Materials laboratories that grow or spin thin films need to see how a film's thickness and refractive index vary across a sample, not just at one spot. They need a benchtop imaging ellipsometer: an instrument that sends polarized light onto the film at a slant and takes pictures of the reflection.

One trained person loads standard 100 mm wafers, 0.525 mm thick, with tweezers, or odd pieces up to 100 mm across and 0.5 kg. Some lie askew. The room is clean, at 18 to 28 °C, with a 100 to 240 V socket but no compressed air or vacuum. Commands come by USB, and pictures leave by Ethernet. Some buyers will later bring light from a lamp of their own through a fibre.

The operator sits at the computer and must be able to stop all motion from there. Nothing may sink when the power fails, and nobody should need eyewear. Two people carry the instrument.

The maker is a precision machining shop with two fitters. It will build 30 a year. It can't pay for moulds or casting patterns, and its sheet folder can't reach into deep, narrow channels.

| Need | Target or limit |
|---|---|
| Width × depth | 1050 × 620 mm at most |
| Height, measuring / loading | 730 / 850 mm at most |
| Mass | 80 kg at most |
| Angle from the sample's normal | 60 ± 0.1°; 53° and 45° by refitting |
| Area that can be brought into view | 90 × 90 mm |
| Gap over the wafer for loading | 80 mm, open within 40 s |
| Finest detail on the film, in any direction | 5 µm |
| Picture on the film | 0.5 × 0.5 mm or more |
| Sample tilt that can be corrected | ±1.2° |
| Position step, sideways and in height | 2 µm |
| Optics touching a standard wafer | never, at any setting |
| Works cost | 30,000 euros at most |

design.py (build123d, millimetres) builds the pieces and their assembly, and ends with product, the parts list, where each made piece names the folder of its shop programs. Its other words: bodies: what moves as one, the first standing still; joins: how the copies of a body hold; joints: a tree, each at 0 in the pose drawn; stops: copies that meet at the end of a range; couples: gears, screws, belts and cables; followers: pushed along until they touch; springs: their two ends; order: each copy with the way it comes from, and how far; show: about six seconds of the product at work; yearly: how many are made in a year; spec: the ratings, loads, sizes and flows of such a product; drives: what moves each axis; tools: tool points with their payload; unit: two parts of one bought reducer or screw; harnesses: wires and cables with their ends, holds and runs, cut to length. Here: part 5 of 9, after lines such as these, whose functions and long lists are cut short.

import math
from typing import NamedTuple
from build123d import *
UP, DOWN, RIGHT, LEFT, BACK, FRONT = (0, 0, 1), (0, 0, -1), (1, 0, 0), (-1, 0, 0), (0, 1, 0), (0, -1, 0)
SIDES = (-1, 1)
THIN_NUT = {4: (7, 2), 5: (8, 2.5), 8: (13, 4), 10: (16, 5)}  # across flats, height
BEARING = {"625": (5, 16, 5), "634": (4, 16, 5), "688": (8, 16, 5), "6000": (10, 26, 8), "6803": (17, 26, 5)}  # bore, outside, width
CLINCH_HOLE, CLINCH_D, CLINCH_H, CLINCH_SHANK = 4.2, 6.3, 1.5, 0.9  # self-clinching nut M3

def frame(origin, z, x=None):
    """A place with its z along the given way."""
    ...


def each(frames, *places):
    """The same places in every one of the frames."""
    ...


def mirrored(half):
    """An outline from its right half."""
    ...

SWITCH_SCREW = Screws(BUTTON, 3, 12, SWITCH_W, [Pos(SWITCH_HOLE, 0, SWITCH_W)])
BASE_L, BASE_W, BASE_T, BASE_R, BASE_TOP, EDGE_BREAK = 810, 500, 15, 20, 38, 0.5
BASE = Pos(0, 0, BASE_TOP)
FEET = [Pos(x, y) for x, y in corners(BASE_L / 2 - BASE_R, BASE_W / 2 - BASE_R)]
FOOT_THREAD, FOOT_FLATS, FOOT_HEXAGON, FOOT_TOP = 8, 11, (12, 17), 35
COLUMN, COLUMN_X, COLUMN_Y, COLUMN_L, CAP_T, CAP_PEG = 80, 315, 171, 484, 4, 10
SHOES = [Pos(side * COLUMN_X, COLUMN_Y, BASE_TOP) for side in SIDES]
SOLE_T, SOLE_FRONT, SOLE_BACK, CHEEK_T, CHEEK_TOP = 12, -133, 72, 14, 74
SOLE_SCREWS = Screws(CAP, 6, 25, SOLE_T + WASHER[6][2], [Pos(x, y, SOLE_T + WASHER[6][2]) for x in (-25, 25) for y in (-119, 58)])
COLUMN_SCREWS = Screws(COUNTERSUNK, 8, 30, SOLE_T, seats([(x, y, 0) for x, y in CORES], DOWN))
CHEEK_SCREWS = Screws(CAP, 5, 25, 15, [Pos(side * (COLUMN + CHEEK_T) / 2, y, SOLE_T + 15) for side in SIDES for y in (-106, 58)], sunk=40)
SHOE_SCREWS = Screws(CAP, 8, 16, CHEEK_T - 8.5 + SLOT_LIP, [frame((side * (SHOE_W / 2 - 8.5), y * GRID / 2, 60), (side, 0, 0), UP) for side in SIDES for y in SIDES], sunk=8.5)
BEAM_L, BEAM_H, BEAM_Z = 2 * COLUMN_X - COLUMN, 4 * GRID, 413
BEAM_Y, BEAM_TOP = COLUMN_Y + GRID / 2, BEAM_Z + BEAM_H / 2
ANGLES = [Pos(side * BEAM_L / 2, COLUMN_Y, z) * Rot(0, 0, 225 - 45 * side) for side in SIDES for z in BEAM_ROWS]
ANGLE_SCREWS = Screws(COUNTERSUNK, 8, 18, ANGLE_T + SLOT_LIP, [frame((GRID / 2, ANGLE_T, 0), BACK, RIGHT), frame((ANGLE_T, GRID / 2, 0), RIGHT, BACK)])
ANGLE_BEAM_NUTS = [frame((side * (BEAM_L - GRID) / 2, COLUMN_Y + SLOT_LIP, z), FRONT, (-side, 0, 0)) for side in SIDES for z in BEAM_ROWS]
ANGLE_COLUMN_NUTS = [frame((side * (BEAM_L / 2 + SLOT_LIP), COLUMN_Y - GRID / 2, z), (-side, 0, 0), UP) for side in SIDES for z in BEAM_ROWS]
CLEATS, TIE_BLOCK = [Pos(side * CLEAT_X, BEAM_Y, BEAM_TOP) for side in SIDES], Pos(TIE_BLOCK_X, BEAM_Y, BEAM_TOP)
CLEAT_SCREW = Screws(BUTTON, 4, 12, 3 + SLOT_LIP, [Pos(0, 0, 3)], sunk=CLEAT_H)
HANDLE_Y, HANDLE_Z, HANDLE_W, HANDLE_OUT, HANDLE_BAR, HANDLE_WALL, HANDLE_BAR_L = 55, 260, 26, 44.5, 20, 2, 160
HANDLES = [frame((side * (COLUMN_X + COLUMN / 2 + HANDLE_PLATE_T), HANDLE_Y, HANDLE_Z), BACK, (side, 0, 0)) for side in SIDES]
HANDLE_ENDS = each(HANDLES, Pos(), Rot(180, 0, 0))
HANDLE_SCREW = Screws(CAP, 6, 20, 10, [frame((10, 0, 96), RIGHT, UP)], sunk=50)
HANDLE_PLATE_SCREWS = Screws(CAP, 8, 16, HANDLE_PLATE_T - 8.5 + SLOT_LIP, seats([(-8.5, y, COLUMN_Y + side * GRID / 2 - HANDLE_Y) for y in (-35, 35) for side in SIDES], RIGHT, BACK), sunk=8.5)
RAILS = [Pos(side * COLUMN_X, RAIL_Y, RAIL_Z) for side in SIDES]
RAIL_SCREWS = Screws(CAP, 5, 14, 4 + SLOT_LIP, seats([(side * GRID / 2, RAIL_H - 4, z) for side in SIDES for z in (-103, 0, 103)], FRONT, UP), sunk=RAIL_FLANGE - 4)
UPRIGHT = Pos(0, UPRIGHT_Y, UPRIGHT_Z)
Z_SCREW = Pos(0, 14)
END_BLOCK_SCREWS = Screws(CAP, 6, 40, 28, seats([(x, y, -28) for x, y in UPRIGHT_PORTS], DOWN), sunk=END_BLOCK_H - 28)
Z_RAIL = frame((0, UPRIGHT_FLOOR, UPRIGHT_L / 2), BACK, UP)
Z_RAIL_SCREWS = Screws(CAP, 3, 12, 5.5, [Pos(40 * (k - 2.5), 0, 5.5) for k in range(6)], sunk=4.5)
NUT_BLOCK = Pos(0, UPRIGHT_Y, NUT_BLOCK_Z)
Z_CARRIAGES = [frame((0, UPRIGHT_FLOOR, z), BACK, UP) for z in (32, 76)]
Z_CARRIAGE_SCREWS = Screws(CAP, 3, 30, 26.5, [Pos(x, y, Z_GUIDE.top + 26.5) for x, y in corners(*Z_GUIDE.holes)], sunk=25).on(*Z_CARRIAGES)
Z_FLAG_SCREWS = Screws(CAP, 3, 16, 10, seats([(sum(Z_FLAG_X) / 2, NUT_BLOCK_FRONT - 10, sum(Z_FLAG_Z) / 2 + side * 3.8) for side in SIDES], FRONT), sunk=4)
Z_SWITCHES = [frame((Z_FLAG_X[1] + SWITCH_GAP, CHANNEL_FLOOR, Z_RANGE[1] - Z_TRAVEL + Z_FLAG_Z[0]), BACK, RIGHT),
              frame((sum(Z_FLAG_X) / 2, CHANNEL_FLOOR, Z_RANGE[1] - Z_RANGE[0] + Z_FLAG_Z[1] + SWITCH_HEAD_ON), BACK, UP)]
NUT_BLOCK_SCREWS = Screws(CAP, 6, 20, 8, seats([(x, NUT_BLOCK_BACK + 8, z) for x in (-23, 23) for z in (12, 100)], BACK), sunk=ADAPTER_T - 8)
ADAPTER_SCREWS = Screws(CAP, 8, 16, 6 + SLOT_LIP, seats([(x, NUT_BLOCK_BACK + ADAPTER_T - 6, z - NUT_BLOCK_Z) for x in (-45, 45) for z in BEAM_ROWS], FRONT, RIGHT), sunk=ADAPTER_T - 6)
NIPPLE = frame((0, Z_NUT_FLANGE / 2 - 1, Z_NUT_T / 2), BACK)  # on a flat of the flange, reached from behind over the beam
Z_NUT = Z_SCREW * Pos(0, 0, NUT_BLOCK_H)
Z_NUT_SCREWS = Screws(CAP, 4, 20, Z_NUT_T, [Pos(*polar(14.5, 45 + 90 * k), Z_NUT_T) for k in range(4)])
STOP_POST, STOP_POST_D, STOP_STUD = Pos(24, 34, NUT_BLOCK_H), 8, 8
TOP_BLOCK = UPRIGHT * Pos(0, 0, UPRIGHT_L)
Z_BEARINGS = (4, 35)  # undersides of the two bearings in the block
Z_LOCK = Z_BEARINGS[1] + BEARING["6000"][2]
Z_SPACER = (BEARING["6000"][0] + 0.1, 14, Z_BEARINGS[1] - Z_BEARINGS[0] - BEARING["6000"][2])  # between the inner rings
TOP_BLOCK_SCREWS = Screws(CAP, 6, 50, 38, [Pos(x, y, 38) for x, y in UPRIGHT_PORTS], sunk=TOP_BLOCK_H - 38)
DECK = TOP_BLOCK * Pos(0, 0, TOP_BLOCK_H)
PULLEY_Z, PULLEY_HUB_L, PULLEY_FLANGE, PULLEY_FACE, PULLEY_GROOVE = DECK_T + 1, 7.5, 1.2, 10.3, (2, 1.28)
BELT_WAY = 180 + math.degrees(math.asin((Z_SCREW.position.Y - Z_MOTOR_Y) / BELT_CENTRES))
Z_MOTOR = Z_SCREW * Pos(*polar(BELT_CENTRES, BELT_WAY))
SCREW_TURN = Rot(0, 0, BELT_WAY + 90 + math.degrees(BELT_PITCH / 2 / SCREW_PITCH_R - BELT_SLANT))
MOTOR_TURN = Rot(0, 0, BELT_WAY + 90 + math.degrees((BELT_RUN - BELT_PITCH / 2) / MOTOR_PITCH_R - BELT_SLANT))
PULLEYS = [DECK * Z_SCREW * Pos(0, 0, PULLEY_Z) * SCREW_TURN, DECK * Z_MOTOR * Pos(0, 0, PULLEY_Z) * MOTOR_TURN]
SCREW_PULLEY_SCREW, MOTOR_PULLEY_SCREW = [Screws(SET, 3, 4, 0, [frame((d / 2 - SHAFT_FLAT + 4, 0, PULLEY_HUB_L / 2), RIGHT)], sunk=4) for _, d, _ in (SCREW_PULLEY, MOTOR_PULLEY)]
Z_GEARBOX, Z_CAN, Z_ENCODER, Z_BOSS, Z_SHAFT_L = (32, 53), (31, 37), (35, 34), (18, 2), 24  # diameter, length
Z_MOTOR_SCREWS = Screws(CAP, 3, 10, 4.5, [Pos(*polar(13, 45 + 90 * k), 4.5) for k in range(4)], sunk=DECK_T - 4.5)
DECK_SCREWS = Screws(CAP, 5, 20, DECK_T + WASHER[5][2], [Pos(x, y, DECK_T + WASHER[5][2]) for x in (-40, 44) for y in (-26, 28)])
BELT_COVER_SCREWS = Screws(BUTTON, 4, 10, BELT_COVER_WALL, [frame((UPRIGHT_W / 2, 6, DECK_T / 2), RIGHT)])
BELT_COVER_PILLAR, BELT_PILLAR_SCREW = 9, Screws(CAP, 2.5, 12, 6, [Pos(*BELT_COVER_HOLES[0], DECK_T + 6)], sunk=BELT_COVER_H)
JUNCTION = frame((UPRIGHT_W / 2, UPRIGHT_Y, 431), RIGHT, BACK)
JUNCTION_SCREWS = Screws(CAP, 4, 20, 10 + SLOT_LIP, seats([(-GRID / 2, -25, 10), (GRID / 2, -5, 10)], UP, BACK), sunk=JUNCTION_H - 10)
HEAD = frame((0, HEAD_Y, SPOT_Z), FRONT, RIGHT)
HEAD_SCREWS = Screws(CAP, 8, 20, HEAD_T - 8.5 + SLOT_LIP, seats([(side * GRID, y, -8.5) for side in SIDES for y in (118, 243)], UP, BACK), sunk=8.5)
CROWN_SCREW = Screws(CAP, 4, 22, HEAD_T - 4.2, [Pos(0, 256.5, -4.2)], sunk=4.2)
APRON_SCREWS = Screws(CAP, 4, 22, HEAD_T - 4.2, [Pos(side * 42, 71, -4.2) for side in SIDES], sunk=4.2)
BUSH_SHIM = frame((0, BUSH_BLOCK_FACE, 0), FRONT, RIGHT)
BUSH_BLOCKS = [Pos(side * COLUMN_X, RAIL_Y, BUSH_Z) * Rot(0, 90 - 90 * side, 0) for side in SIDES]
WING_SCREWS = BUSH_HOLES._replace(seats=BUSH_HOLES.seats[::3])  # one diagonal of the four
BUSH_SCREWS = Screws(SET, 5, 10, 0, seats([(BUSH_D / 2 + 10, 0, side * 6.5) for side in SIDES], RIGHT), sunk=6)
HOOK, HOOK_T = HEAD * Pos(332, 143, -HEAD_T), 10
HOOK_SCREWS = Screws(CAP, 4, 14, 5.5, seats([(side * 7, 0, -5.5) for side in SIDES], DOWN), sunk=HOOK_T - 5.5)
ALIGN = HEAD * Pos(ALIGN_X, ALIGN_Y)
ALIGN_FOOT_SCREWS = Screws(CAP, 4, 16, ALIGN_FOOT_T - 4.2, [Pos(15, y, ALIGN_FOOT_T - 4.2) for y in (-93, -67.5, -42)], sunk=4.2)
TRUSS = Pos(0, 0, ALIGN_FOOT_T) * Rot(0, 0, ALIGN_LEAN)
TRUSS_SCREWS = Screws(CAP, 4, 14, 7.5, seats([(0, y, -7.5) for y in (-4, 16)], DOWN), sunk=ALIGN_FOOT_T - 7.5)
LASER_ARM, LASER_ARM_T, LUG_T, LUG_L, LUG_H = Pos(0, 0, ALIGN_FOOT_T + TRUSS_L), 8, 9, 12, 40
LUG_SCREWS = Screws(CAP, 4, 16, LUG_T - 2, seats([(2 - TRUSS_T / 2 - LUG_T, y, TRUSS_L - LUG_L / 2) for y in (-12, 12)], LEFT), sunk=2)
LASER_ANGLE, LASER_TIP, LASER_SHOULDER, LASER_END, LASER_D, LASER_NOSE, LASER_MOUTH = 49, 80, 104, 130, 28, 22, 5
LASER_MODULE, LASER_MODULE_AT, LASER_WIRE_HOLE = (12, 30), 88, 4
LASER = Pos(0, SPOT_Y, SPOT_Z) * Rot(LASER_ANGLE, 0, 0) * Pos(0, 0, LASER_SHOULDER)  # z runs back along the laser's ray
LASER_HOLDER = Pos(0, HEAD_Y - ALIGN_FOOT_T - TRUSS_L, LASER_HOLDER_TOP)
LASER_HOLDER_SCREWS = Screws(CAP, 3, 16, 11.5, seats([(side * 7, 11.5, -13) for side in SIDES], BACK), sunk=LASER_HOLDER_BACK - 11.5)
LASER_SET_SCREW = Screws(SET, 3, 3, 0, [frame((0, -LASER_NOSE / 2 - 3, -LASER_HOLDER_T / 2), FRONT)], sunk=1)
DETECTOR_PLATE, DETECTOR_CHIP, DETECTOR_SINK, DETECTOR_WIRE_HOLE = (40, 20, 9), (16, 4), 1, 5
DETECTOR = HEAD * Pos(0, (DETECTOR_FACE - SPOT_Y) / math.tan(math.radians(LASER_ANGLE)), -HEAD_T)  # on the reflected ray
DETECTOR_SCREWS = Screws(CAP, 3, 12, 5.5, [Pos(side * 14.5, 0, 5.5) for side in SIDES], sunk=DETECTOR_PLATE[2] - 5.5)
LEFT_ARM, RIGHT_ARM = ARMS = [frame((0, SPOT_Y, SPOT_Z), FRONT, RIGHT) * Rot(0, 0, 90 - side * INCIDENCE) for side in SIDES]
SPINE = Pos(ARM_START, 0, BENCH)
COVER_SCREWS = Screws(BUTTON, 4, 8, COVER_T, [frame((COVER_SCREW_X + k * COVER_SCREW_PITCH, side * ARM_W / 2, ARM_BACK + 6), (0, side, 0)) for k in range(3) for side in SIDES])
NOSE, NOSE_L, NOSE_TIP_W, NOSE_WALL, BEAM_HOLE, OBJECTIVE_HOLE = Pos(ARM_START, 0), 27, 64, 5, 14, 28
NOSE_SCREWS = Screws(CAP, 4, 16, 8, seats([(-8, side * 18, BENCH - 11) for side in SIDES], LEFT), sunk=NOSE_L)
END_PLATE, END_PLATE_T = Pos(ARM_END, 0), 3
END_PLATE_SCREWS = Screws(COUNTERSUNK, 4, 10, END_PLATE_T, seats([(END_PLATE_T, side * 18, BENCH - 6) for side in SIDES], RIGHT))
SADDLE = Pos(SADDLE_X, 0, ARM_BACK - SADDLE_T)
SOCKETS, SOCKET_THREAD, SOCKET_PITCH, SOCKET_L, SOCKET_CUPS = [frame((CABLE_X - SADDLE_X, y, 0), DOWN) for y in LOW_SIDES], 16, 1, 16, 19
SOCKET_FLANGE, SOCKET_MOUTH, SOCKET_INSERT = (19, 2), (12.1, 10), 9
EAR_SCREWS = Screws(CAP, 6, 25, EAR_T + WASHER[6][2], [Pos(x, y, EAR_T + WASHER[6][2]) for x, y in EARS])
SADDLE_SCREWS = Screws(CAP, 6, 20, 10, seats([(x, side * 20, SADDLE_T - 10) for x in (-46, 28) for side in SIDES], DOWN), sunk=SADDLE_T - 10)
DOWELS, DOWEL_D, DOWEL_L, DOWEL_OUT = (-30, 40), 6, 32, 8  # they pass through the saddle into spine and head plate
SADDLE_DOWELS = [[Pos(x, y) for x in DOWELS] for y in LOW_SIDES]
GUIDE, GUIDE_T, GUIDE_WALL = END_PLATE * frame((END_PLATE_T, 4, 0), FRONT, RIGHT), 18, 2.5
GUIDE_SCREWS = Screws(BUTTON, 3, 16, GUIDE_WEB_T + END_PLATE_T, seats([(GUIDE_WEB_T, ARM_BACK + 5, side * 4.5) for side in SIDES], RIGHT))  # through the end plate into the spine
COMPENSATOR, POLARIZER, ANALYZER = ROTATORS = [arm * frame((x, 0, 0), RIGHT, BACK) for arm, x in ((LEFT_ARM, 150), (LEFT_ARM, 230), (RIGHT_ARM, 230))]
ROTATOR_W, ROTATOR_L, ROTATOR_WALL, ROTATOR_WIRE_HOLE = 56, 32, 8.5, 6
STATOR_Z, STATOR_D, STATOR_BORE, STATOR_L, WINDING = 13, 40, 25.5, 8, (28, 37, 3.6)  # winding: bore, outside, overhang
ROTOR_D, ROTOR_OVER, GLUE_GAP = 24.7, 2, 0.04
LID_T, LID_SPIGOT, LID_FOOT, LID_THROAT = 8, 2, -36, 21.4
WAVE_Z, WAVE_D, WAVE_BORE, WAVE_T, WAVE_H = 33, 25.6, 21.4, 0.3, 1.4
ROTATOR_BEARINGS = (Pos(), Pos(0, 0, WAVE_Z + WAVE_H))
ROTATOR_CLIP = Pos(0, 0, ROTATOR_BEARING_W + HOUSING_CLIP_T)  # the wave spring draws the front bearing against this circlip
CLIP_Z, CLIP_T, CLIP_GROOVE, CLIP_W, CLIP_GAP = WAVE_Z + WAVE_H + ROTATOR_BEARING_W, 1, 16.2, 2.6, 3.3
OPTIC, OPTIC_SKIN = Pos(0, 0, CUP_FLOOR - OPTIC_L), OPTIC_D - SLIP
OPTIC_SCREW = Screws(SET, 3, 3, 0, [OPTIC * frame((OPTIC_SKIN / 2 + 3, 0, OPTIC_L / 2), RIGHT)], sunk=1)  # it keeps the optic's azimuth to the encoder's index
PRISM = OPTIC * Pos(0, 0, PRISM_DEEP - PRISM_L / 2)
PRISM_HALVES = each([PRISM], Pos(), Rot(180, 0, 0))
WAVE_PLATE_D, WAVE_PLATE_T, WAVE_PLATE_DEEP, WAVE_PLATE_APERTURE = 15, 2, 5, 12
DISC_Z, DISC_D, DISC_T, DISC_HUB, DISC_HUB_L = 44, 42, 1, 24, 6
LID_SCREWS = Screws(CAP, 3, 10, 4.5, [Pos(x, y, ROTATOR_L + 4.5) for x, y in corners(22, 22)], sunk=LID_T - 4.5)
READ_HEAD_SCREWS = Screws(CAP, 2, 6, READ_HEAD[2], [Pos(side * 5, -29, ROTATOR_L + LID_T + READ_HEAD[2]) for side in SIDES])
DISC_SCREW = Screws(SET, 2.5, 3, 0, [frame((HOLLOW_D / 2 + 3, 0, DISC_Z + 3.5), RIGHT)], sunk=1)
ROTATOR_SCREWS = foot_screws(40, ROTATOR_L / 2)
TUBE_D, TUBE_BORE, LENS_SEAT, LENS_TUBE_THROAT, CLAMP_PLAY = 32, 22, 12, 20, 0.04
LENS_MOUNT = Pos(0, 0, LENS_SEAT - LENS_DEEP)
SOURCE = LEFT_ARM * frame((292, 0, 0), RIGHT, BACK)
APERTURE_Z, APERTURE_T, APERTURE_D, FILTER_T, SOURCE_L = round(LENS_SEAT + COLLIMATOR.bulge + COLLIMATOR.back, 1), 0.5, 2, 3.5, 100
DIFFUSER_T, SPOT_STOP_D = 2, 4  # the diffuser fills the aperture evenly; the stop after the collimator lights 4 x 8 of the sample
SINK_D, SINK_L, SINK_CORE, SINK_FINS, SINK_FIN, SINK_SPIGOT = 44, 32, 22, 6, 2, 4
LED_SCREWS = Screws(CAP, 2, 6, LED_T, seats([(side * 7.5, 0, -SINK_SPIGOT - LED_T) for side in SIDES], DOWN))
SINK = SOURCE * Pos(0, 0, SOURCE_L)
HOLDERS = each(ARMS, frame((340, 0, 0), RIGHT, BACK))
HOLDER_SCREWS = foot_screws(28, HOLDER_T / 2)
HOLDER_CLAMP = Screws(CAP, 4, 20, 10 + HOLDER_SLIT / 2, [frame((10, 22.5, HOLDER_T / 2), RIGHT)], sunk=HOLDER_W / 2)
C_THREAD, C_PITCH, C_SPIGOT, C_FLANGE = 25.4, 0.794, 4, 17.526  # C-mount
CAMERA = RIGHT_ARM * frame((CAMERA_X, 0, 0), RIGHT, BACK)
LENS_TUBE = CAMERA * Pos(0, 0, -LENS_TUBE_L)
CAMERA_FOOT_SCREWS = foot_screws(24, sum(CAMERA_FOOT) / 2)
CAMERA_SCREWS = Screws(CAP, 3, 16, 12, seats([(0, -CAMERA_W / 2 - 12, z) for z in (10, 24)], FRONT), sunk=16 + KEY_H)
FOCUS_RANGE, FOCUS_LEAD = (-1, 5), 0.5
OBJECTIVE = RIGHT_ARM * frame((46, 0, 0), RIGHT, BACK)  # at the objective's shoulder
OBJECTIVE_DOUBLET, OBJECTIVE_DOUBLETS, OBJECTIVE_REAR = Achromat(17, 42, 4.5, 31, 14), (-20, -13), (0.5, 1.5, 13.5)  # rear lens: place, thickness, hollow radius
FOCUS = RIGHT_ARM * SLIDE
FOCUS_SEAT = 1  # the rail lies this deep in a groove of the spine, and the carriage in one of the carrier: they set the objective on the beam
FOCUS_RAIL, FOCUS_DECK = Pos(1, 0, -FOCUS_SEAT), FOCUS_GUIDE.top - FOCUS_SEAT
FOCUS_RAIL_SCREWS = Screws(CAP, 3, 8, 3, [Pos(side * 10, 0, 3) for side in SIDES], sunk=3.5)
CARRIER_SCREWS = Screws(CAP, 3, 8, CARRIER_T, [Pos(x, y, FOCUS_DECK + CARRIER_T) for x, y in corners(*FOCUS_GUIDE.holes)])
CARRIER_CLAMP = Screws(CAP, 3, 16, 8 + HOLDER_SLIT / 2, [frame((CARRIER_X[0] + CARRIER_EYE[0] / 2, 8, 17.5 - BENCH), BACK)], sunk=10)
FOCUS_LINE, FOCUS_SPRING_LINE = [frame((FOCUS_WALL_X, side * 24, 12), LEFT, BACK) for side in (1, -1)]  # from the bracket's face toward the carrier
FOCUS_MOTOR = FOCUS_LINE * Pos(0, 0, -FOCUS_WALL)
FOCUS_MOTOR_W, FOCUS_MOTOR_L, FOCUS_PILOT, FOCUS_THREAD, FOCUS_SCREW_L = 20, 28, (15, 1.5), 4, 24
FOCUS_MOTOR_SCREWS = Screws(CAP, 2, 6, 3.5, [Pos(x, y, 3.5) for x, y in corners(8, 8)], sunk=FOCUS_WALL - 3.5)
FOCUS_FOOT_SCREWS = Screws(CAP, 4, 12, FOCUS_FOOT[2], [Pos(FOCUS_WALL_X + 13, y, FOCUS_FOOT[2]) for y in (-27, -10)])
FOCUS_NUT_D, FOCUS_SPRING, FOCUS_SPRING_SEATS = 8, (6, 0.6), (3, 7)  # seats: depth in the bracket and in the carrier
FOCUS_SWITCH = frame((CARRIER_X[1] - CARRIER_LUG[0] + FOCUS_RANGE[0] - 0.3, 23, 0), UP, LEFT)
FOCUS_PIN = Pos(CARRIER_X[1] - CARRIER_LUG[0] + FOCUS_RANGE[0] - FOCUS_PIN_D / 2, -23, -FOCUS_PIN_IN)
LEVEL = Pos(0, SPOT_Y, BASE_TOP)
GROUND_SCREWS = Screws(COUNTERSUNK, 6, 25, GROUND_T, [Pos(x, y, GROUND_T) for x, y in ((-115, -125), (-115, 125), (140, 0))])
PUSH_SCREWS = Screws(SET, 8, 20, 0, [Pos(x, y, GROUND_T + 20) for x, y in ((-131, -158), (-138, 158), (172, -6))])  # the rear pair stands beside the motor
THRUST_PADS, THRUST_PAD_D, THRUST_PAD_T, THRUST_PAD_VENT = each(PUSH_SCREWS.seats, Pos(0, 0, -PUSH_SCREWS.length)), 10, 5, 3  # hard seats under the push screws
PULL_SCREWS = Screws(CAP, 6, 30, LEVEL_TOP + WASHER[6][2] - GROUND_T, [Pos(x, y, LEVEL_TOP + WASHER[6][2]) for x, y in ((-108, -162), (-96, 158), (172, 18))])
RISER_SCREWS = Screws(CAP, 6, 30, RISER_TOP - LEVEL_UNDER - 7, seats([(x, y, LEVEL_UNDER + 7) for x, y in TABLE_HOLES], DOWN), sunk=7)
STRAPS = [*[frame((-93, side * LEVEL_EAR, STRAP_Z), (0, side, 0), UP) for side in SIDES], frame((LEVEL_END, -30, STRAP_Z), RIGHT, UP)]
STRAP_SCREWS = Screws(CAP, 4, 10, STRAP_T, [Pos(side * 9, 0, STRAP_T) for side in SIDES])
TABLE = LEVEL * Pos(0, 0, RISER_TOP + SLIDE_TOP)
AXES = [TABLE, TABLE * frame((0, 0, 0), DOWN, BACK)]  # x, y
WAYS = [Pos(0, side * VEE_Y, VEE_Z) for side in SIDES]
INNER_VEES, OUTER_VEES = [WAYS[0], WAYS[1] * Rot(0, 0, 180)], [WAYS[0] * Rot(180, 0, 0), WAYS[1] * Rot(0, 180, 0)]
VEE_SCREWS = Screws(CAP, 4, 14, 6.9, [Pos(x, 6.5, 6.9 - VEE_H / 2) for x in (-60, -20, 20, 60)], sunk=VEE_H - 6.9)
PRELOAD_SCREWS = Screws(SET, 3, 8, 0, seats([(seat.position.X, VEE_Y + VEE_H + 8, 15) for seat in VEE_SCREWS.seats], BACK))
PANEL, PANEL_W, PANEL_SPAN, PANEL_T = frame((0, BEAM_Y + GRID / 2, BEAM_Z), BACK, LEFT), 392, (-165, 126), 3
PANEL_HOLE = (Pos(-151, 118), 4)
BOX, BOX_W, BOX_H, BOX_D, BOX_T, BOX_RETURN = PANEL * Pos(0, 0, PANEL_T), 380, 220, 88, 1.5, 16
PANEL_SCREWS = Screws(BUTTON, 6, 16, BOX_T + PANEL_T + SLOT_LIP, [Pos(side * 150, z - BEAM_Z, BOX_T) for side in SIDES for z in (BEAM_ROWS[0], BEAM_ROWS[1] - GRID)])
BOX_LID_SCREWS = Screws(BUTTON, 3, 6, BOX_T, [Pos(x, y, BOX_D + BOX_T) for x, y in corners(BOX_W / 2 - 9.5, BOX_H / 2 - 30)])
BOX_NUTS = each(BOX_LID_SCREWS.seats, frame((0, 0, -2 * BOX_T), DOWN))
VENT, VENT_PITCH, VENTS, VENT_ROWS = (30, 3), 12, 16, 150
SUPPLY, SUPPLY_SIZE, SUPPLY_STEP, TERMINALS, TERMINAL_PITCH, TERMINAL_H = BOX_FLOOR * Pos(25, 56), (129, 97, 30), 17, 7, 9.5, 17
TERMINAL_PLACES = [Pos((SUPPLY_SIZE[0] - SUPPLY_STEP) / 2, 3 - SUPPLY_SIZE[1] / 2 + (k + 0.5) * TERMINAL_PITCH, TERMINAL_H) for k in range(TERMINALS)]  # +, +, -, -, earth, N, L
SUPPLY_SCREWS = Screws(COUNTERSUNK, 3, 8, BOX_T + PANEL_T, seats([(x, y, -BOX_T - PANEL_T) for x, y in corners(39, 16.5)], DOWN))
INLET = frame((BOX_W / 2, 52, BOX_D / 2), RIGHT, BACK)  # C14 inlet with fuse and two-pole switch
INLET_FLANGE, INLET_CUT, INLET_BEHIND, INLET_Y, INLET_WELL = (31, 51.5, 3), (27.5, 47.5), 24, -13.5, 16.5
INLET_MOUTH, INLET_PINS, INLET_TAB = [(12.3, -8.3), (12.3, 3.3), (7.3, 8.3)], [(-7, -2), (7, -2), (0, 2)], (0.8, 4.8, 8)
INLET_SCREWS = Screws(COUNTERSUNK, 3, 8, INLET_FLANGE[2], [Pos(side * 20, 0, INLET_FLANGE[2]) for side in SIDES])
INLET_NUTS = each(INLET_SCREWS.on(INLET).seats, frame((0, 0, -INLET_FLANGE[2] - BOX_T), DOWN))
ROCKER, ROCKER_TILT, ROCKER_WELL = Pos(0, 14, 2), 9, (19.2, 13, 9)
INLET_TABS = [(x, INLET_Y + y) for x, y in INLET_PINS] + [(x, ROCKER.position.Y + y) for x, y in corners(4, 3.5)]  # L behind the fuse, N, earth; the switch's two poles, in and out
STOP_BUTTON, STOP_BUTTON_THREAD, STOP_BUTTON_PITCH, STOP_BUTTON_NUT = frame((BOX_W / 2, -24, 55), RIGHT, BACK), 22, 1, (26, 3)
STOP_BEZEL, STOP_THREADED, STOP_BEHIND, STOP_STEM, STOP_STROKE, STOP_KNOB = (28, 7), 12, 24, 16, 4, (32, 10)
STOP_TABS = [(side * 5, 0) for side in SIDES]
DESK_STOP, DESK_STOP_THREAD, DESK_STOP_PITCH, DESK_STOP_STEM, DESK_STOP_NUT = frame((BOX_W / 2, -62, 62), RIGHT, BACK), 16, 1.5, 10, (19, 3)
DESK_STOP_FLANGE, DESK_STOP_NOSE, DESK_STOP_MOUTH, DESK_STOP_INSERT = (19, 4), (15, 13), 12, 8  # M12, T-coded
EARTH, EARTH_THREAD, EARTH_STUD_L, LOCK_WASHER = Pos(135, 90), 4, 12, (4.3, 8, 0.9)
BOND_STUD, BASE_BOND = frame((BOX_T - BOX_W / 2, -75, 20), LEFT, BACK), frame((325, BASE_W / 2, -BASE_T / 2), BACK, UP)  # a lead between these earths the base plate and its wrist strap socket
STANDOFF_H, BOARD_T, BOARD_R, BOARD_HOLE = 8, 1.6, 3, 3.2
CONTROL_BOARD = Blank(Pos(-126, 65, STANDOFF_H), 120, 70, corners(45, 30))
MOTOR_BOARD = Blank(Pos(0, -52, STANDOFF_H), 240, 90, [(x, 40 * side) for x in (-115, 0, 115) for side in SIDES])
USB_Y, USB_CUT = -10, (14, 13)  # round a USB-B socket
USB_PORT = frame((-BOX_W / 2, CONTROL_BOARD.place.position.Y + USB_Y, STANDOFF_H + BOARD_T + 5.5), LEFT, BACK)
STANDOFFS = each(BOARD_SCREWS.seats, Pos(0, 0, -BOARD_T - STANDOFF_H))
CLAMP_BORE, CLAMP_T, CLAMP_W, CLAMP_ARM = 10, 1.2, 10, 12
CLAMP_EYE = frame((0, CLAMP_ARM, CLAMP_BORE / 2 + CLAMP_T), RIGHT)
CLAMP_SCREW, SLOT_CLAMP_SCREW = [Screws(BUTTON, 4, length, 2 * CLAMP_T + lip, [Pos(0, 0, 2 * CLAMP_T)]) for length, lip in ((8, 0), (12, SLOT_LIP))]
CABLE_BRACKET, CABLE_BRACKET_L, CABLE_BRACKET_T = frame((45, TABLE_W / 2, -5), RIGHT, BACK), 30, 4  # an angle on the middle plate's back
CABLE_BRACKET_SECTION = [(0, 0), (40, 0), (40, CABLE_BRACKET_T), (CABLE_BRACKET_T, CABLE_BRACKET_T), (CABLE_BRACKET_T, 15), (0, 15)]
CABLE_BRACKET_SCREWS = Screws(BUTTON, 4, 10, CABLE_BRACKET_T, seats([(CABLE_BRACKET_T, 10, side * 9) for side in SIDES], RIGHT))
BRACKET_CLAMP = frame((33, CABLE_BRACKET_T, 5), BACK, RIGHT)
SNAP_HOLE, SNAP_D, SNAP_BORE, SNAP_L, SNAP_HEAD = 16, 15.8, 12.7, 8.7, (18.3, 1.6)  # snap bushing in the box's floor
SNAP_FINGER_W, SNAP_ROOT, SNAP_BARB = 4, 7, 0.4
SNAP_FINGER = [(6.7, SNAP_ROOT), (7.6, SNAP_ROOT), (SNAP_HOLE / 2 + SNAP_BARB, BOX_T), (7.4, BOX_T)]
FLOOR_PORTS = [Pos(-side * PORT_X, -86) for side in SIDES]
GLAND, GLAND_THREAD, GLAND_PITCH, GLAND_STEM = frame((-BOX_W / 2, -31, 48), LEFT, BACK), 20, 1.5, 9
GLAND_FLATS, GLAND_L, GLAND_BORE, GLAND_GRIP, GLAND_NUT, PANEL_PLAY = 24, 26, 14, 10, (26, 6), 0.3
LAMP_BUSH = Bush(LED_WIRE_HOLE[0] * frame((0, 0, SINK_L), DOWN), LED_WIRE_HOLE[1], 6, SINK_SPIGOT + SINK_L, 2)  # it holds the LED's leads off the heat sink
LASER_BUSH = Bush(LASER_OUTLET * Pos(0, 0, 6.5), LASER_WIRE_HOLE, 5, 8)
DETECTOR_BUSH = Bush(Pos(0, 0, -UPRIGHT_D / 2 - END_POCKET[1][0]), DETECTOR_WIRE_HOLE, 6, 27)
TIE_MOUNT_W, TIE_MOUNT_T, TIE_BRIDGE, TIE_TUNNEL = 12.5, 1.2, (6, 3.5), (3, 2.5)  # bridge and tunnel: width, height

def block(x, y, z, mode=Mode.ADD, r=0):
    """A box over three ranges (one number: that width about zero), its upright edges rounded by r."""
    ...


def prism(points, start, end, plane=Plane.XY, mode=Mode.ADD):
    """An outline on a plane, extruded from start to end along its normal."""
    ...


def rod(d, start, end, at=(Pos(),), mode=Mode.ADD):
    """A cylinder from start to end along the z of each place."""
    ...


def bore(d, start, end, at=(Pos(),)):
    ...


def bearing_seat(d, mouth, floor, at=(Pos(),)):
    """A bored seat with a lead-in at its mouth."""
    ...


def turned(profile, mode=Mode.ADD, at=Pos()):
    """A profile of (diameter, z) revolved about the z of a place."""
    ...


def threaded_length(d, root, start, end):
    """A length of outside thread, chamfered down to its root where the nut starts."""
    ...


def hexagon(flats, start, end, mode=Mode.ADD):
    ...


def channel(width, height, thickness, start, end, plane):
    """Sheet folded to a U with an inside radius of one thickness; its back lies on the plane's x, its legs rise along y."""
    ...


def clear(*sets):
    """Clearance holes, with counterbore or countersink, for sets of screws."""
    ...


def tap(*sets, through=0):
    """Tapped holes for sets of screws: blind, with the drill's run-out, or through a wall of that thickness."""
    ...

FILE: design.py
# ---- Rear panel and electronics box

def make_rear_panel():
    with BuildPart() as panel:
        block(PANEL_W, PANEL_SPAN, (0, PANEL_T), r=2)
        bore(PANEL_HOLE[1], 0, PANEL_T, [PANEL_HOLE[0]])
        bore(SNAP_HOLE + 4, 0, PANEL_T, FLOOR_PORTS)
        clear(PANEL_SCREWS.on(BOX).within(PANEL), SUPPLY_SCREWS.on(BOX * SUPPLY).within(PANEL))
    return panel.part


def make_box_tray():
    w, t = BOX_W / 2, BOX_T
    half = [(w, 0, 2 * t), (w, BOX_D, 2 * t), (w - BOX_RETURN, BOX_D), (w - BOX_RETURN, BOX_D - t), (w - t, BOX_D - t, t), (w - t, t, t)]
    with BuildPart() as tray:
        prism([*half, *[(-x, *rest) for x, *rest in reversed(half)]], -BOX_H / 2, BOX_H / 2, Plane.XZ)
        for port, size, r in ((INLET, INLET_CUT, 2), (USB_PORT, USB_CUT, 1)):
            with BuildSketch(Plane(port)):
                RectangleRounded(*size, r)
            extrude(amount=-BOX_T, mode=Mode.SUBTRACT)
        bore(SNAP_HOLE, 0, BOX_T, FLOOR_PORTS)
        bore(GLAND_THREAD + PANEL_PLAY, 0, -BOX_T, [GLAND])
        bore(STOP_BUTTON_THREAD + PANEL_PLAY, 0, -BOX_T, [STOP_BUTTON])
        bore(CLINCH_HOLE, -BOX_T, BOX_T, [*BOX_NUTS, *INLET_NUTS, *STANDOFFS])
        bore(DESK_STOP_THREAD + PANEL_PLAY, 0, -BOX_T, [DESK_STOP])
        bore(EARTH_THREAD, 0, BOX_T, [EARTH, BOND_STUD])
        clear(PANEL_SCREWS, SUPPLY_SCREWS.on(SUPPLY))
    return tray.part


def make_box_lid():
    with BuildPart() as lid:
        channel(BOX_H + 4 * BOX_T, BOX_D + BOX_T - 0.5, BOX_T, -BOX_W / 2, BOX_W / 2, Plane((0, 0, BOX_D + BOX_T), FRONT, RIGHT))
        with BuildSketch(Plane.XY.offset(BOX_D)):
            with GridLocations(VENT_PITCH, VENT_ROWS, VENTS, 2):
                SlotOverall(*VENT, rotation=90)
        extrude(amount=BOX_T, mode=Mode.SUBTRACT)
        clear(BOX_LID_SCREWS)
    return lid.part


def make_clinch_nut():
    with BuildPart() as nut:
        rod(CLINCH_D, 0, CLINCH_H)
        rod(CLINCH_HOLE, -CLINCH_SHANK, 0)
        bore(BOX_LID_SCREWS.d, -CLINCH_SHANK, CLINCH_H)
    return nut.part


def make_power_supply():
    length, width, height = SUPPLY_SIZE
    edge, first = length / 2 - SUPPLY_STEP, 3 - width / 2
    with BuildPart() as supply:
        block((-length / 2, edge), width, (0, height))
        block(length, width, (0, 1.5))
        block((edge, length / 2 - 2), (first, first + TERMINALS * TERMINAL_PITCH), (0, TERMINAL_H))
        with Locations(*[(edge + SUPPLY_STEP / 2 - 1, first + k * TERMINAL_PITCH, TERMINAL_H) for k in range(TERMINALS + 1)]):
            Box(SUPPLY_STEP - 2, 1.5, TERMINAL_H - 1)  # barriers between the terminals
        rod(0.7 * TERMINAL_PITCH, 0, 2.5, TERMINAL_PLACES)
        tap(SUPPLY_SCREWS, through=4.5)
    return supply.part


def make_mains_inlet():
    (wide, high, thick), (tab_t, tab_w, tab_l), (well_w, well_h, well_deep) = INLET_FLANGE, INLET_TAB, ROCKER_WELL
    with BuildPart() as inlet:
        prism([(x, y, 2) for x, y in mirrored([(wide / 2, high / 2), (25, 3), (25, -3), (wide / 2, -high / 2)])], 0, thick)
        block(INLET_CUT[0] - 0.4, INLET_CUT[1] - 0.4, (-INLET_BEHIND, 0), r=2.3)
        prism([(x, INLET_Y + y) for x, y in mirrored(INLET_MOUTH)], thick - INLET_WELL, thick, mode=Mode.SUBTRACT)
        with Locations(*[(x, y, thick - INLET_WELL / 2 - 1) for x, y in INLET_TABS[:3]]):
            Box(2, 4, INLET_WELL - 1)
        with Locations(*[(x, y, -INLET_BEHIND) for x, y in INLET_TABS]):
            Box(tab_t, tab_w, 2 * tab_l)
        with Locations((0, ROCKER.position.Y, thick)):
            Box(well_w, well_h, 2 * well_deep, mode=Mode.SUBTRACT)
        clear(INLET_SCREWS)
    return inlet.part


def make_mains_rocker():
    with BuildPart() as rocker:
        prism(mirrored([(0, 1.8), (8.8, 3.2), (8.2, -3)]), 0.2 - ROCKER_WELL[1] / 2, ROCKER_WELL[1] / 2 - 0.2, Plane.XZ)
    return rocker.part


def make_stop_switch():
    bezel_d, bezel_h = STOP_BEZEL
    tab_t, tab_w, tab_l = INLET_TAB
    with BuildPart() as switch:
        turned([(0, -STOP_STROKE), (STOP_STEM, -STOP_STROKE), (STOP_STEM, bezel_h), (bezel_d, bezel_h, 1.5), (bezel_d, 0), (STOP_BUTTON_THREAD, 0),
                (STOP_BUTTON_THREAD, -STOP_THREADED), (STOP_BUTTON_THREAD - 2, -STOP_THREADED), (STOP_BUTTON_THREAD - 2, -STOP_BEHIND), (0, -STOP_BEHIND)])
        with Locations(*[(x, y, -STOP_BEHIND) for x, y in STOP_TABS]):
            Box(tab_t, tab_w, 2 * tab_l)
    return switch.part


def make_stop_knob():
    (knob_d, knob_h), under = STOP_KNOB, STOP_BEZEL[1] + STOP_STROKE + 1
    with BuildPart() as knob:
        turned([(0, 0), (STOP_STEM - 0.2, 0), (STOP_STEM - 0.2, under), (knob_d, under, 1), (knob_d, under + knob_h, 6), (0, under + knob_h)])
    return knob.part


def make_desk_stop_socket():
    (flats, flange_t), (nose_d, nose_l) = DESK_STOP_FLANGE, DESK_STOP_NOSE
    with BuildPart() as socket:
        threaded_length(DESK_STOP_THREAD, DESK_STOP_THREAD - DESK_STOP_PITCH, -DESK_STOP_STEM, 0)
        hexagon(flats, 0, flange_t)
        rod(nose_d, flange_t, nose_l)
        bore(DESK_STOP_MOUTH, flange_t, nose_l)
        rod(DESK_STOP_INSERT, flange_t, nose_l)
    return socket.part


def bare_board(blank):
    with BuildPart() as board:
        block(blank.width, blank.height, (0, BOARD_T), r=BOARD_R)
        bore(BOARD_HOLE, 0, BOARD_T, [Pos(x, y) for x, y in blank.holes])
    return board.part


def make_control_board():
    return bare_board(CONTROL_BOARD)


def make_motor_board():
    return bare_board(MOTOR_BOARD)


# ---- Sockets, clamps and mounts of the wiring

def make_arm_socket():
    (flange_d, flange_t), (mouth_d, mouth_l) = SOCKET_FLANGE, SOCKET_MOUTH
    with BuildPart() as socket:
        rod(flange_d, 0, flange_t)
        threaded_length(SOCKET_THREAD, SOCKET_THREAD - SOCKET_PITCH, -SOCKET_L, 0)
        rod(mouth_d, -SOCKET_L, -SOCKET_CUPS)
        bore(mouth_d, flange_t, flange_t - mouth_l)
        rod(SOCKET_INSERT, flange_t - mouth_l, flange_t - 1)
    return socket.part


def make_cable_bracket():
    with BuildPart() as bracket:
        prism(CABLE_BRACKET_SECTION, -CABLE_BRACKET_L / 2, CABLE_BRACKET_L / 2)
        clear(CABLE_BRACKET_SCREWS)
        tap(CLAMP_SCREW.on(BRACKET_CLAMP), through=CABLE_BRACKET_T)
    return bracket.part


def make_cable_clamp():
    with BuildPart() as clamp:
        prism(mirrored([(CLAMP_W / 2, CLAMP_ARM), (CLAMP_W / 2, -CLAMP_W / 2, 4)]), 0, 2 * CLAMP_T)
        rod(CLAMP_BORE + 2 * CLAMP_T, -CLAMP_W / 2, CLAMP_W / 2, [CLAMP_EYE])
        bore(CLAMP_BORE, -CLAMP_W / 2, CLAMP_W / 2, [CLAMP_EYE])
        clear(CLAMP_SCREW)
    return clamp.part


def make_tie_mount():
    (bridge_w, bridge_h), (tunnel_w, tunnel_h) = TIE_BRIDGE, TIE_TUNNEL
    with BuildPart() as mount:
        block(TIE_MOUNT_W, TIE_MOUNT_W, (0, TIE_MOUNT_T), r=1.5)
        block(bridge_w, bridge_w, (0, bridge_h))
        block(tunnel_w, bridge_w, (TIE_MOUNT_T, tunnel_h), Mode.SUBTRACT)
    return mount.part


def make_snap_bushing():
    """Two fingers hang from its far rim and spring out behind the sheet."""
    head_d, head_t = SNAP_HEAD
    with BuildPart() as bushing:
        rod(head_d, -head_t, 0)
        rod(SNAP_D, 0, SNAP_L)
        bearing_seat(SNAP_BORE, -head_t, SNAP_L)
        block(head_d, SNAP_FINGER_W + 2, (0, SNAP_ROOT), Mode.SUBTRACT)
        for side in SIDES:
            prism([(side * r, z) for r, z in SNAP_FINGER], -SNAP_FINGER_W / 2, SNAP_FINGER_W / 2, Plane.XZ)
    return bushing.part


def make_wire_bush(bush):
    with BuildPart() as part:
        rod(bush.hole - GLUE_GAP, 0, bush.length)
        if bush.flange:
            rod(bush.hole + 2 * bush.flange, -bush.flange, 0)
        bore(bush.bore, -bush.flange, bush.length)
    return part.part


def make_cable_gland():
    with BuildPart() as gland:
        turned([(0, GLAND_L), (GLAND_FLATS - 1, GLAND_L, 4), (GLAND_FLATS - 1, 0), (GLAND_THREAD, 0), (GLAND_THREAD, -GLAND_STEM), (0, -GLAND_STEM)])
        hexagon(GLAND_FLATS, 0, 4)
        hexagon(GLAND_FLATS, 7, GLAND_L - 6)
        bore(GLAND_BORE, -GLAND_STEM, GLAND_L - CLAMP_W)
        bore(GLAND_GRIP, 0, GLAND_L)
    return gland.part


def make_panel_nut(d, flats, height):
    with BuildPart() as nut:
        hexagon(flats, 0, height)
        bore(d, 0, height)
    return nut.part


# ---- Where each copy stands
PLACES = {
    # base and gantry
    "Base plate": [BASE],
    "Foot": FEET,
    "Foot nut": each(FEET, Pos(0, 0, BASE_TOP - BASE_T - THIN_NUT[FOOT_THREAD][1])),
    "Shoe sole": SHOES,
    "Left cheek": SHOES,
    "Right cheek": SHOES,
    "Sole screw": SOLE_SCREWS.on(*SHOES).seats,
    "Sole washer": SOLE_SCREWS.on(*SHOES).washers,
    "Cheek screw": CHEEK_SCREWS.on(*SHOES).seats,
    "Shoe screw": SHOE_SCREWS.on(*SHOES).seats,
    "Shoe slot nut": SHOE_SCREWS.on(*SHOES).nuts,
    "Column": each(SHOES, Pos(0, 0, SOLE_T)),
    "Column screw": COLUMN_SCREWS.on(*SHOES).seats,
    "Column cap": each(SHOES, Pos(0, 0, SOLE_T + COLUMN_L)),
    "Beam": [frame((0, BEAM_Y, BEAM_Z), RIGHT, BACK)],
    "Angle bracket": ANGLES,
    "Angle screw": ANGLE_SCREWS.on(*ANGLES).seats,
    "Beam slot nut": ANGLE_BEAM_NUTS,
    "Column slot nut": ANGLE_COLUMN_NUTS,
    "Cable cleat": CLEATS,
    "Tie block": [TIE_BLOCK],
    "Cleat screw": CLEAT_SCREW.on(*CLEATS, TIE_BLOCK).seats,
    "Cleat slot nut": CLEAT_SCREW.on(*CLEATS, TIE_BLOCK).nuts,
    "Handle plate": HANDLES,
    "Handle plate screw": HANDLE_PLATE_SCREWS.on(*HANDLES).seats,
    "Handle end": HANDLE_ENDS,
    "Handle bar": each(HANDLES, Pos(HANDLE_OUT, 0, -HANDLE_BAR_L / 2)),
    "Handle screw": HANDLE_SCREW.on(*HANDLE_ENDS).seats,
    "Handle slot nut": HANDLE_PLATE_SCREWS.on(*HANDLES).nuts,
    "Round rail": RAILS,
    "Rail screw": RAIL_SCREWS.on(*RAILS).seats,
    "Rail slot nut": RAIL_SCREWS.on(*RAILS).nuts,
    # height unit
    "Adapter plate": [NUT_BLOCK],
    "Adapter screw": ADAPTER_SCREWS.on(NUT_BLOCK).seats,
    "Adapter slot nut": ADAPTER_SCREWS.on(NUT_BLOCK).nuts,
    "Nut block": [NUT_BLOCK],
    "Nut block screw": NUT_BLOCK_SCREWS.on(NUT_BLOCK).seats,
    "Height nut": [NUT_BLOCK * Z_NUT],
    "Height nut screw": Z_NUT_SCREWS.on(NUT_BLOCK * Z_NUT).seats,
    "Grease nipple": [NUT_BLOCK * Z_NUT * NIPPLE],
    "Stop post": [NUT_BLOCK * STOP_POST],
    "Height flag": [NUT_BLOCK],
    "Height flag screw": Z_FLAG_SCREWS.on(NUT_BLOCK).seats,
    "Height carriage": each([NUT_BLOCK], *Z_CARRIAGES),
    "Height carriage screw": Z_CARRIAGE_SCREWS.on(NUT_BLOCK).seats,
    "Upright": [UPRIGHT],
    "Height rail": [UPRIGHT * Z_RAIL],
    "Height rail screw": Z_RAIL_SCREWS.on(UPRIGHT * Z_RAIL).seats,
    "Height limit switch": each([UPRIGHT], *Z_SWITCHES),
    "Height switch screw": SWITCH_SCREW.on(*Z_SWITCHES).on(UPRIGHT).seats,
    "End block": [UPRIGHT],
    "End block screw": END_BLOCK_SCREWS.on(UPRIGHT).seats,
    "Tail bearing outer": [UPRIGHT * Z_SCREW * Pos(0, 0, -BEARING["688"][2])],
    "Tail bearing inner": [UPRIGHT * Z_SCREW * Pos(0, 0, -BEARING["688"][2])],
    "Bearing block": [TOP_BLOCK],
    "Bearing block screw": TOP_BLOCK_SCREWS.on(TOP_BLOCK).seats,
    "Height bearing outer": [TOP_BLOCK * Z_SCREW * Pos(0, 0, z) for z in Z_BEARINGS],
    "Height bearing inner": [TOP_BLOCK * Z_SCREW * Pos(0, 0, z) for z in Z_BEARINGS],
    "Height spacer": [TOP_BLOCK * Z_SCREW * Pos(0, 0, Z_BEARINGS[1] - Z_SPACER[2])],
    "Height sleeve": [TOP_BLOCK * Z_SCREW * Pos(0, 0, Z_BEARINGS[1] - Z_SPACER[2])],
    "Height circlip": [TOP_BLOCK * Z_SCREW * Pos(0, 0, Z_BEARINGS[0])],
    "Height lead screw": [TOP_BLOCK * Z_SCREW * SCREW_TURN],
    "Height lock nut": [TOP_BLOCK * Z_SCREW * Pos(0, 0, Z_LOCK)],
    "Motor plate": [DECK],
    "Motor plate screw": DECK_SCREWS.on(DECK).seats,
    "Motor plate washer": DECK_SCREWS.on(DECK).washers,
    "Height gearbox": [DECK * Z_MOTOR],
    "Height motor": [DECK * Z_MOTOR * Pos(0, 0, -Z_GEARBOX[1])],
    "Height motor shaft": [DECK * Z_MOTOR * MOTOR_TURN],
    "Height motor screw": Z_MOTOR_SCREWS.on(DECK * Z_MOTOR).seats,
    "Large pulley": PULLEYS[:1],
    "Large pulley screw": SCREW_PULLEY_SCREW.on(PULLEYS[0]).seats,
    "Small pulley": PULLEYS[1:],
    "Small pulley screw": MOTOR_PULLEY_SCREW.on(PULLEYS[1]).seats,
    "Belt": [DECK * Z_SCREW * Pos(0, 0, PULLEY_Z + PULLEY_HUB_L + PULLEY_FLANGE + PULLEY_FACE / 2) * Rot(0, 0, BELT_WAY)],
    "Belt cover": [DECK],
    "Belt cover screw": BELT_COVER_SCREWS.on(DECK).seats,
    "Belt pillar screw": BELT_PILLAR_SCREW.on(DECK).seats,
    "Junction box": [JUNCTION],
    "Junction screw": JUNCTION_SCREWS.on(JUNCTION).seats,
    "Junction slot nut": JUNCTION_SCREWS.on(JUNCTION).nuts,
    # head plate and alignment unit
    "Head plate": [HEAD],
    "Head screw": HEAD_SCREWS.on(HEAD).seats,
    "Head slot nut": HEAD_SCREWS.on(HEAD).nuts,
    "Crown screw": CROWN_SCREW.on(HEAD).seats,
    "Apron screw": APRON_SCREWS.on(HEAD).seats,
    "Bush block": BUSH_BLOCKS,
    "Ball bush": BUSH_BLOCKS,
    "Bush set screw": BUSH_SCREWS.on(*BUSH_BLOCKS).seats,
    "Bush shim": each(BUSH_BLOCKS, BUSH_SHIM),
    "Wing screw": WING_SCREWS.on(*BUSH_BLOCKS).seats,
    "Cable hook": [HOOK],
    "Hook screw": HOOK_SCREWS.on(HOOK).seats,
    "Alignment foot": [ALIGN],
    "Alignment foot screw": ALIGN_FOOT_SCREWS.on(ALIGN).seats,
    "Truss": [ALIGN * TRUSS],
    "Truss screw": TRUSS_SCREWS.on(ALIGN * TRUSS).seats,
    "Laser arm": [ALIGN * LASER_ARM],
    "Laser arm screw": LUG_SCREWS.on(ALIGN * TRUSS).seats,
    "Laser holder": [LASER_HOLDER],
    "Laser holder screw": LASER_HOLDER_SCREWS.on(LASER_HOLDER).seats,
    "Laser barrel": [LASER],

    "Laser wire bush": [LASER * LASER_BUSH.place],
    "Laser set screw": LASER_SET_SCREW.on(LASER).seats,
    "Laser module": [LASER * Pos(0, 0, LASER_MODULE_AT - LASER_SHOULDER)],
    "Detector mount": [DETECTOR],
    "Detector wire bush": [DETECTOR * DETECTOR_BUSH.place],
    "Detector screw": DETECTOR_SCREWS.on(DETECTOR).seats,
    "Position detector": [DETECTOR * Pos(0, 0, DETECTOR_PLATE[2] - DETECTOR_SINK)],
    # arms
    "Saddle": each(ARMS, SADDLE),
    "Saddle screw": SADDLE_SCREWS.on(SADDLE).on(*ARMS).seats,
    "Arm socket": [arm * SADDLE * socket for arm, socket in zip(ARMS, SOCKETS)],
    "Arm dowel": [arm * SADDLE * dowel * Pos(0, 0, -DOWEL_OUT) for arm, dowels in zip(ARMS, SADDLE_DOWELS) for dowel in dowels],
    "Ear screw": EAR_SCREWS.on(SADDLE).on(*ARMS).seats,
    "Ear washer": EAR_SCREWS.on(SADDLE).on(*ARMS).washers,
    "Left spine": [LEFT_ARM * SPINE],
    "Right spine": [RIGHT_ARM * SPINE],
    "Arm cover": each(ARMS, NOSE),
    "Arm cover screw": COVER_SCREWS.on(*ARMS).seats,
    "Left nose": [LEFT_ARM * NOSE],
    "Right nose": [RIGHT_ARM * NOSE],
    "Nose screw": NOSE_SCREWS.on(NOSE).on(*ARMS).seats,
    "Left end plate": [LEFT_ARM * END_PLATE],
    "Right end plate": [RIGHT_ARM * END_PLATE],
    "End plate screw": END_PLATE_SCREWS.on(END_PLATE).on(*ARMS).seats,
    "Fibre guide": [LEFT_ARM * GUIDE],
    "Fibre guide screw": GUIDE_SCREWS.on(LEFT_ARM * GUIDE).seats,
    # rotators: compensator, polarizer, analyzer
    "Rotator housing": ROTATORS,
    "Housing circlip": each(ROTATORS, ROTATOR_CLIP),
    "Rotator foot screw": ROTATOR_SCREWS.on(*ROTATORS).seats,
    "Rotator lid": each(ROTATORS, Pos(0, 0, ROTATOR_L)),
    "Rotator lid screw": LID_SCREWS.on(*ROTATORS).seats,
    "Hollow shaft": ROTATORS,
    "Rotator bearing outer": each(ROTATORS, *ROTATOR_BEARINGS),
    "Rotator bearing inner": each(ROTATORS, *ROTATOR_BEARINGS),
    "Wave spring": each(ROTATORS, Pos(0, 0, WAVE_Z)),
    "Shaft circlip": each(ROTATORS, Pos(0, 0, CLIP_Z)),
    "Rotator stator": each(ROTATORS, Pos(0, 0, STATOR_Z)),
    "Rotator rotor": each(ROTATORS, Pos(0, 0, STATOR_Z - ROTOR_OVER)),
    "Encoder disc": each(ROTATORS, Pos(0, 0, DISC_Z)),
    "Encoder disc screw": DISC_SCREW.on(*ROTATORS).seats,
    "Encoder head": each(ROTATORS, Pos(0, 0, ROTATOR_L + LID_T)),
    "Encoder head screw": READ_HEAD_SCREWS.on(*ROTATORS).seats,
    "Wave plate holder": [COMPENSATOR * OPTIC],
    "Wave plate": [COMPENSATOR * OPTIC * Pos(0, 0, WAVE_PLATE_DEEP - WAVE_PLATE_T)],
    "Prism holder": each([POLARIZER, ANALYZER], OPTIC),
    "Polarizing prism": each([POLARIZER, ANALYZER], *PRISM_HALVES),
    "Prism spacer": each([POLARIZER, ANALYZER], PRISM),
    "Optic set screw": OPTIC_SCREW.on(*ROTATORS).seats,
    "Optic ring": [*each([*each(ROTATORS, OPTIC), SOURCE * LENS_MOUNT * Pos(0, 0, -APERTURE_T), LENS_TUBE * LENS_MOUNT], Rot(180, 0, 0)),
                   SOURCE * Pos(0, 0, APERTURE_Z + APERTURE_T + DIFFUSER_T + FILTER_T)],
    # source and camera
    "Tube holder": HOLDERS,
    "Holder foot screw": HOLDER_SCREWS.on(*HOLDERS).seats,
    "Holder clamp screw": HOLDER_CLAMP.on(*HOLDERS).seats,
    "Source tube": [SOURCE],
    "Lens mount": each([SOURCE, LENS_TUBE], LENS_MOUNT),
    "Collimator lens": [SOURCE * frame((0, 0, LENS_SEAT), DOWN)],
    "Spot stop": [SOURCE * LENS_MOUNT * Pos(0, 0, -APERTURE_T)],
    "Field aperture": [SOURCE * Pos(0, 0, APERTURE_Z)],
    "Diffuser": [SOURCE * Pos(0, 0, APERTURE_Z + APERTURE_T)],
    "Band filter": [SOURCE * Pos(0, 0, APERTURE_Z + APERTURE_T + DIFFUSER_T)],
    "Heat sink": [SINK],
    "Lamp wire bush": [SINK * LAMP_BUSH.place],
    "Source LED": [SINK * Pos(0, 0, -SINK_SPIGOT)],
    "LED screw": LED_SCREWS.on(SINK).seats,
    "Lens tube": [LENS_TUBE],
    "Tube lens": [LENS_TUBE * frame((0, 0, LENS_SEAT), DOWN)],
    "Camera": [CAMERA],
    "Camera sensor": [CAMERA * Pos(0, 0, C_FLANGE)],
    "Camera seal": [RIGHT_ARM * END_PLATE * frame((0, 0, 0), LEFT, BACK)],
    "Camera bracket": [CAMERA],
    "Camera screw": CAMERA_SCREWS.on(CAMERA).seats,
    "Camera foot screw": CAMERA_FOOT_SCREWS.on(CAMERA).seats,
    # objective and focus slide
    "Objective": [OBJECTIVE],
    "Objective doublet": [OBJECTIVE * Pos(0, 0, z) for z in OBJECTIVE_DOUBLETS],
    "Objective rear lens": [OBJECTIVE * Pos(0, 0, OBJECTIVE_REAR[0])],
    "Objective tube": [OBJECTIVE],
    "Nose seal": [RIGHT_ARM * NOSE * frame((NOSE_WALL - NOSE_L, 0, 0), RIGHT, BACK)],
    "Focus carrier": [FOCUS],
    "Carrier screw": CARRIER_SCREWS.on(FOCUS).seats,
    "Carrier clamp screw": CARRIER_CLAMP.on(FOCUS).seats,
    "Focus rail": [FOCUS * FOCUS_RAIL],
    "Focus carriage": [FOCUS * Pos(0, 0, -FOCUS_SEAT)],
    "Focus rail screw": FOCUS_RAIL_SCREWS.on(FOCUS * FOCUS_RAIL).seats,
    "Focus nut": [FOCUS * FOCUS_LINE * Pos(0, 0, FOCUS_RANGE[1])],
    "Focus bracket": [FOCUS],
    "Focus bracket screw": FOCUS_FOOT_SCREWS.on(FOCUS).seats,
    "Focus motor": [FOCUS * FOCUS_MOTOR],
    "Focus spindle": [FOCUS * FOCUS_MOTOR * Pos(0, 0, -FOCUS_MOTOR_L / 2)],
    "Focus motor screw": FOCUS_MOTOR_SCREWS.on(FOCUS * FOCUS_MOTOR).seats,
    "Focus spring": [FOCUS * FOCUS_SPRING_LINE * Pos(0, 0, -FOCUS_SPRING_SEATS[0])],
    "Focus home switch": [FOCUS * FOCUS_SWITCH],
    "Focus switch screw": SWITCH_SCREW.on(FOCUS * FOCUS_SWITCH).seats,
    "Focus stop pin": [FOCUS * FOCUS_PIN],
    # levelling base
    "Ground plate": [LEVEL],
    "Thrust pad": each([LEVEL], *THRUST_PADS),
    "Ground screw": GROUND_SCREWS.on(LEVEL).seats,
    "Levelling plate": [LEVEL],
    "Push screw": PUSH_SCREWS.on(LEVEL).seats,
    "Pull screw": PULL_SCREWS.on(LEVEL).seats,
    "Pull washer": PULL_SCREWS.on(LEVEL).washers,
    "Locking strap": each([LEVEL], *STRAPS),
    "Strap screw": STRAP_SCREWS.on(*STRAPS).on(LEVEL).seats,
    "Table riser": [LEVEL],
    "Riser screw": RISER_SCREWS.on(LEVEL).seats,
    # cross table: the copies of the x axis come first
    "Middle plate": [TABLE],
    "Cable bracket": [TABLE * CABLE_BRACKET],
    "Cable bracket screw": CABLE_BRACKET_SCREWS.on(TABLE * CABLE_BRACKET).seats,
    "Slide plate": AXES,
    "Inner vee rail": each(AXES, *INNER_VEES),
    "Inner rail screw": VEE_SCREWS.on(*INNER_VEES).on(*AXES).seats,
    "Outer vee rail": each(AXES, *OUTER_VEES),
    "Outer rail screw": VEE_SCREWS.on(*OUTER_VEES).on(*AXES).seats,
    "Roller retainer": each(AXES, *WAYS),
    "Preload screw": PRELOAD_SCREWS.on(*AXES).seats,
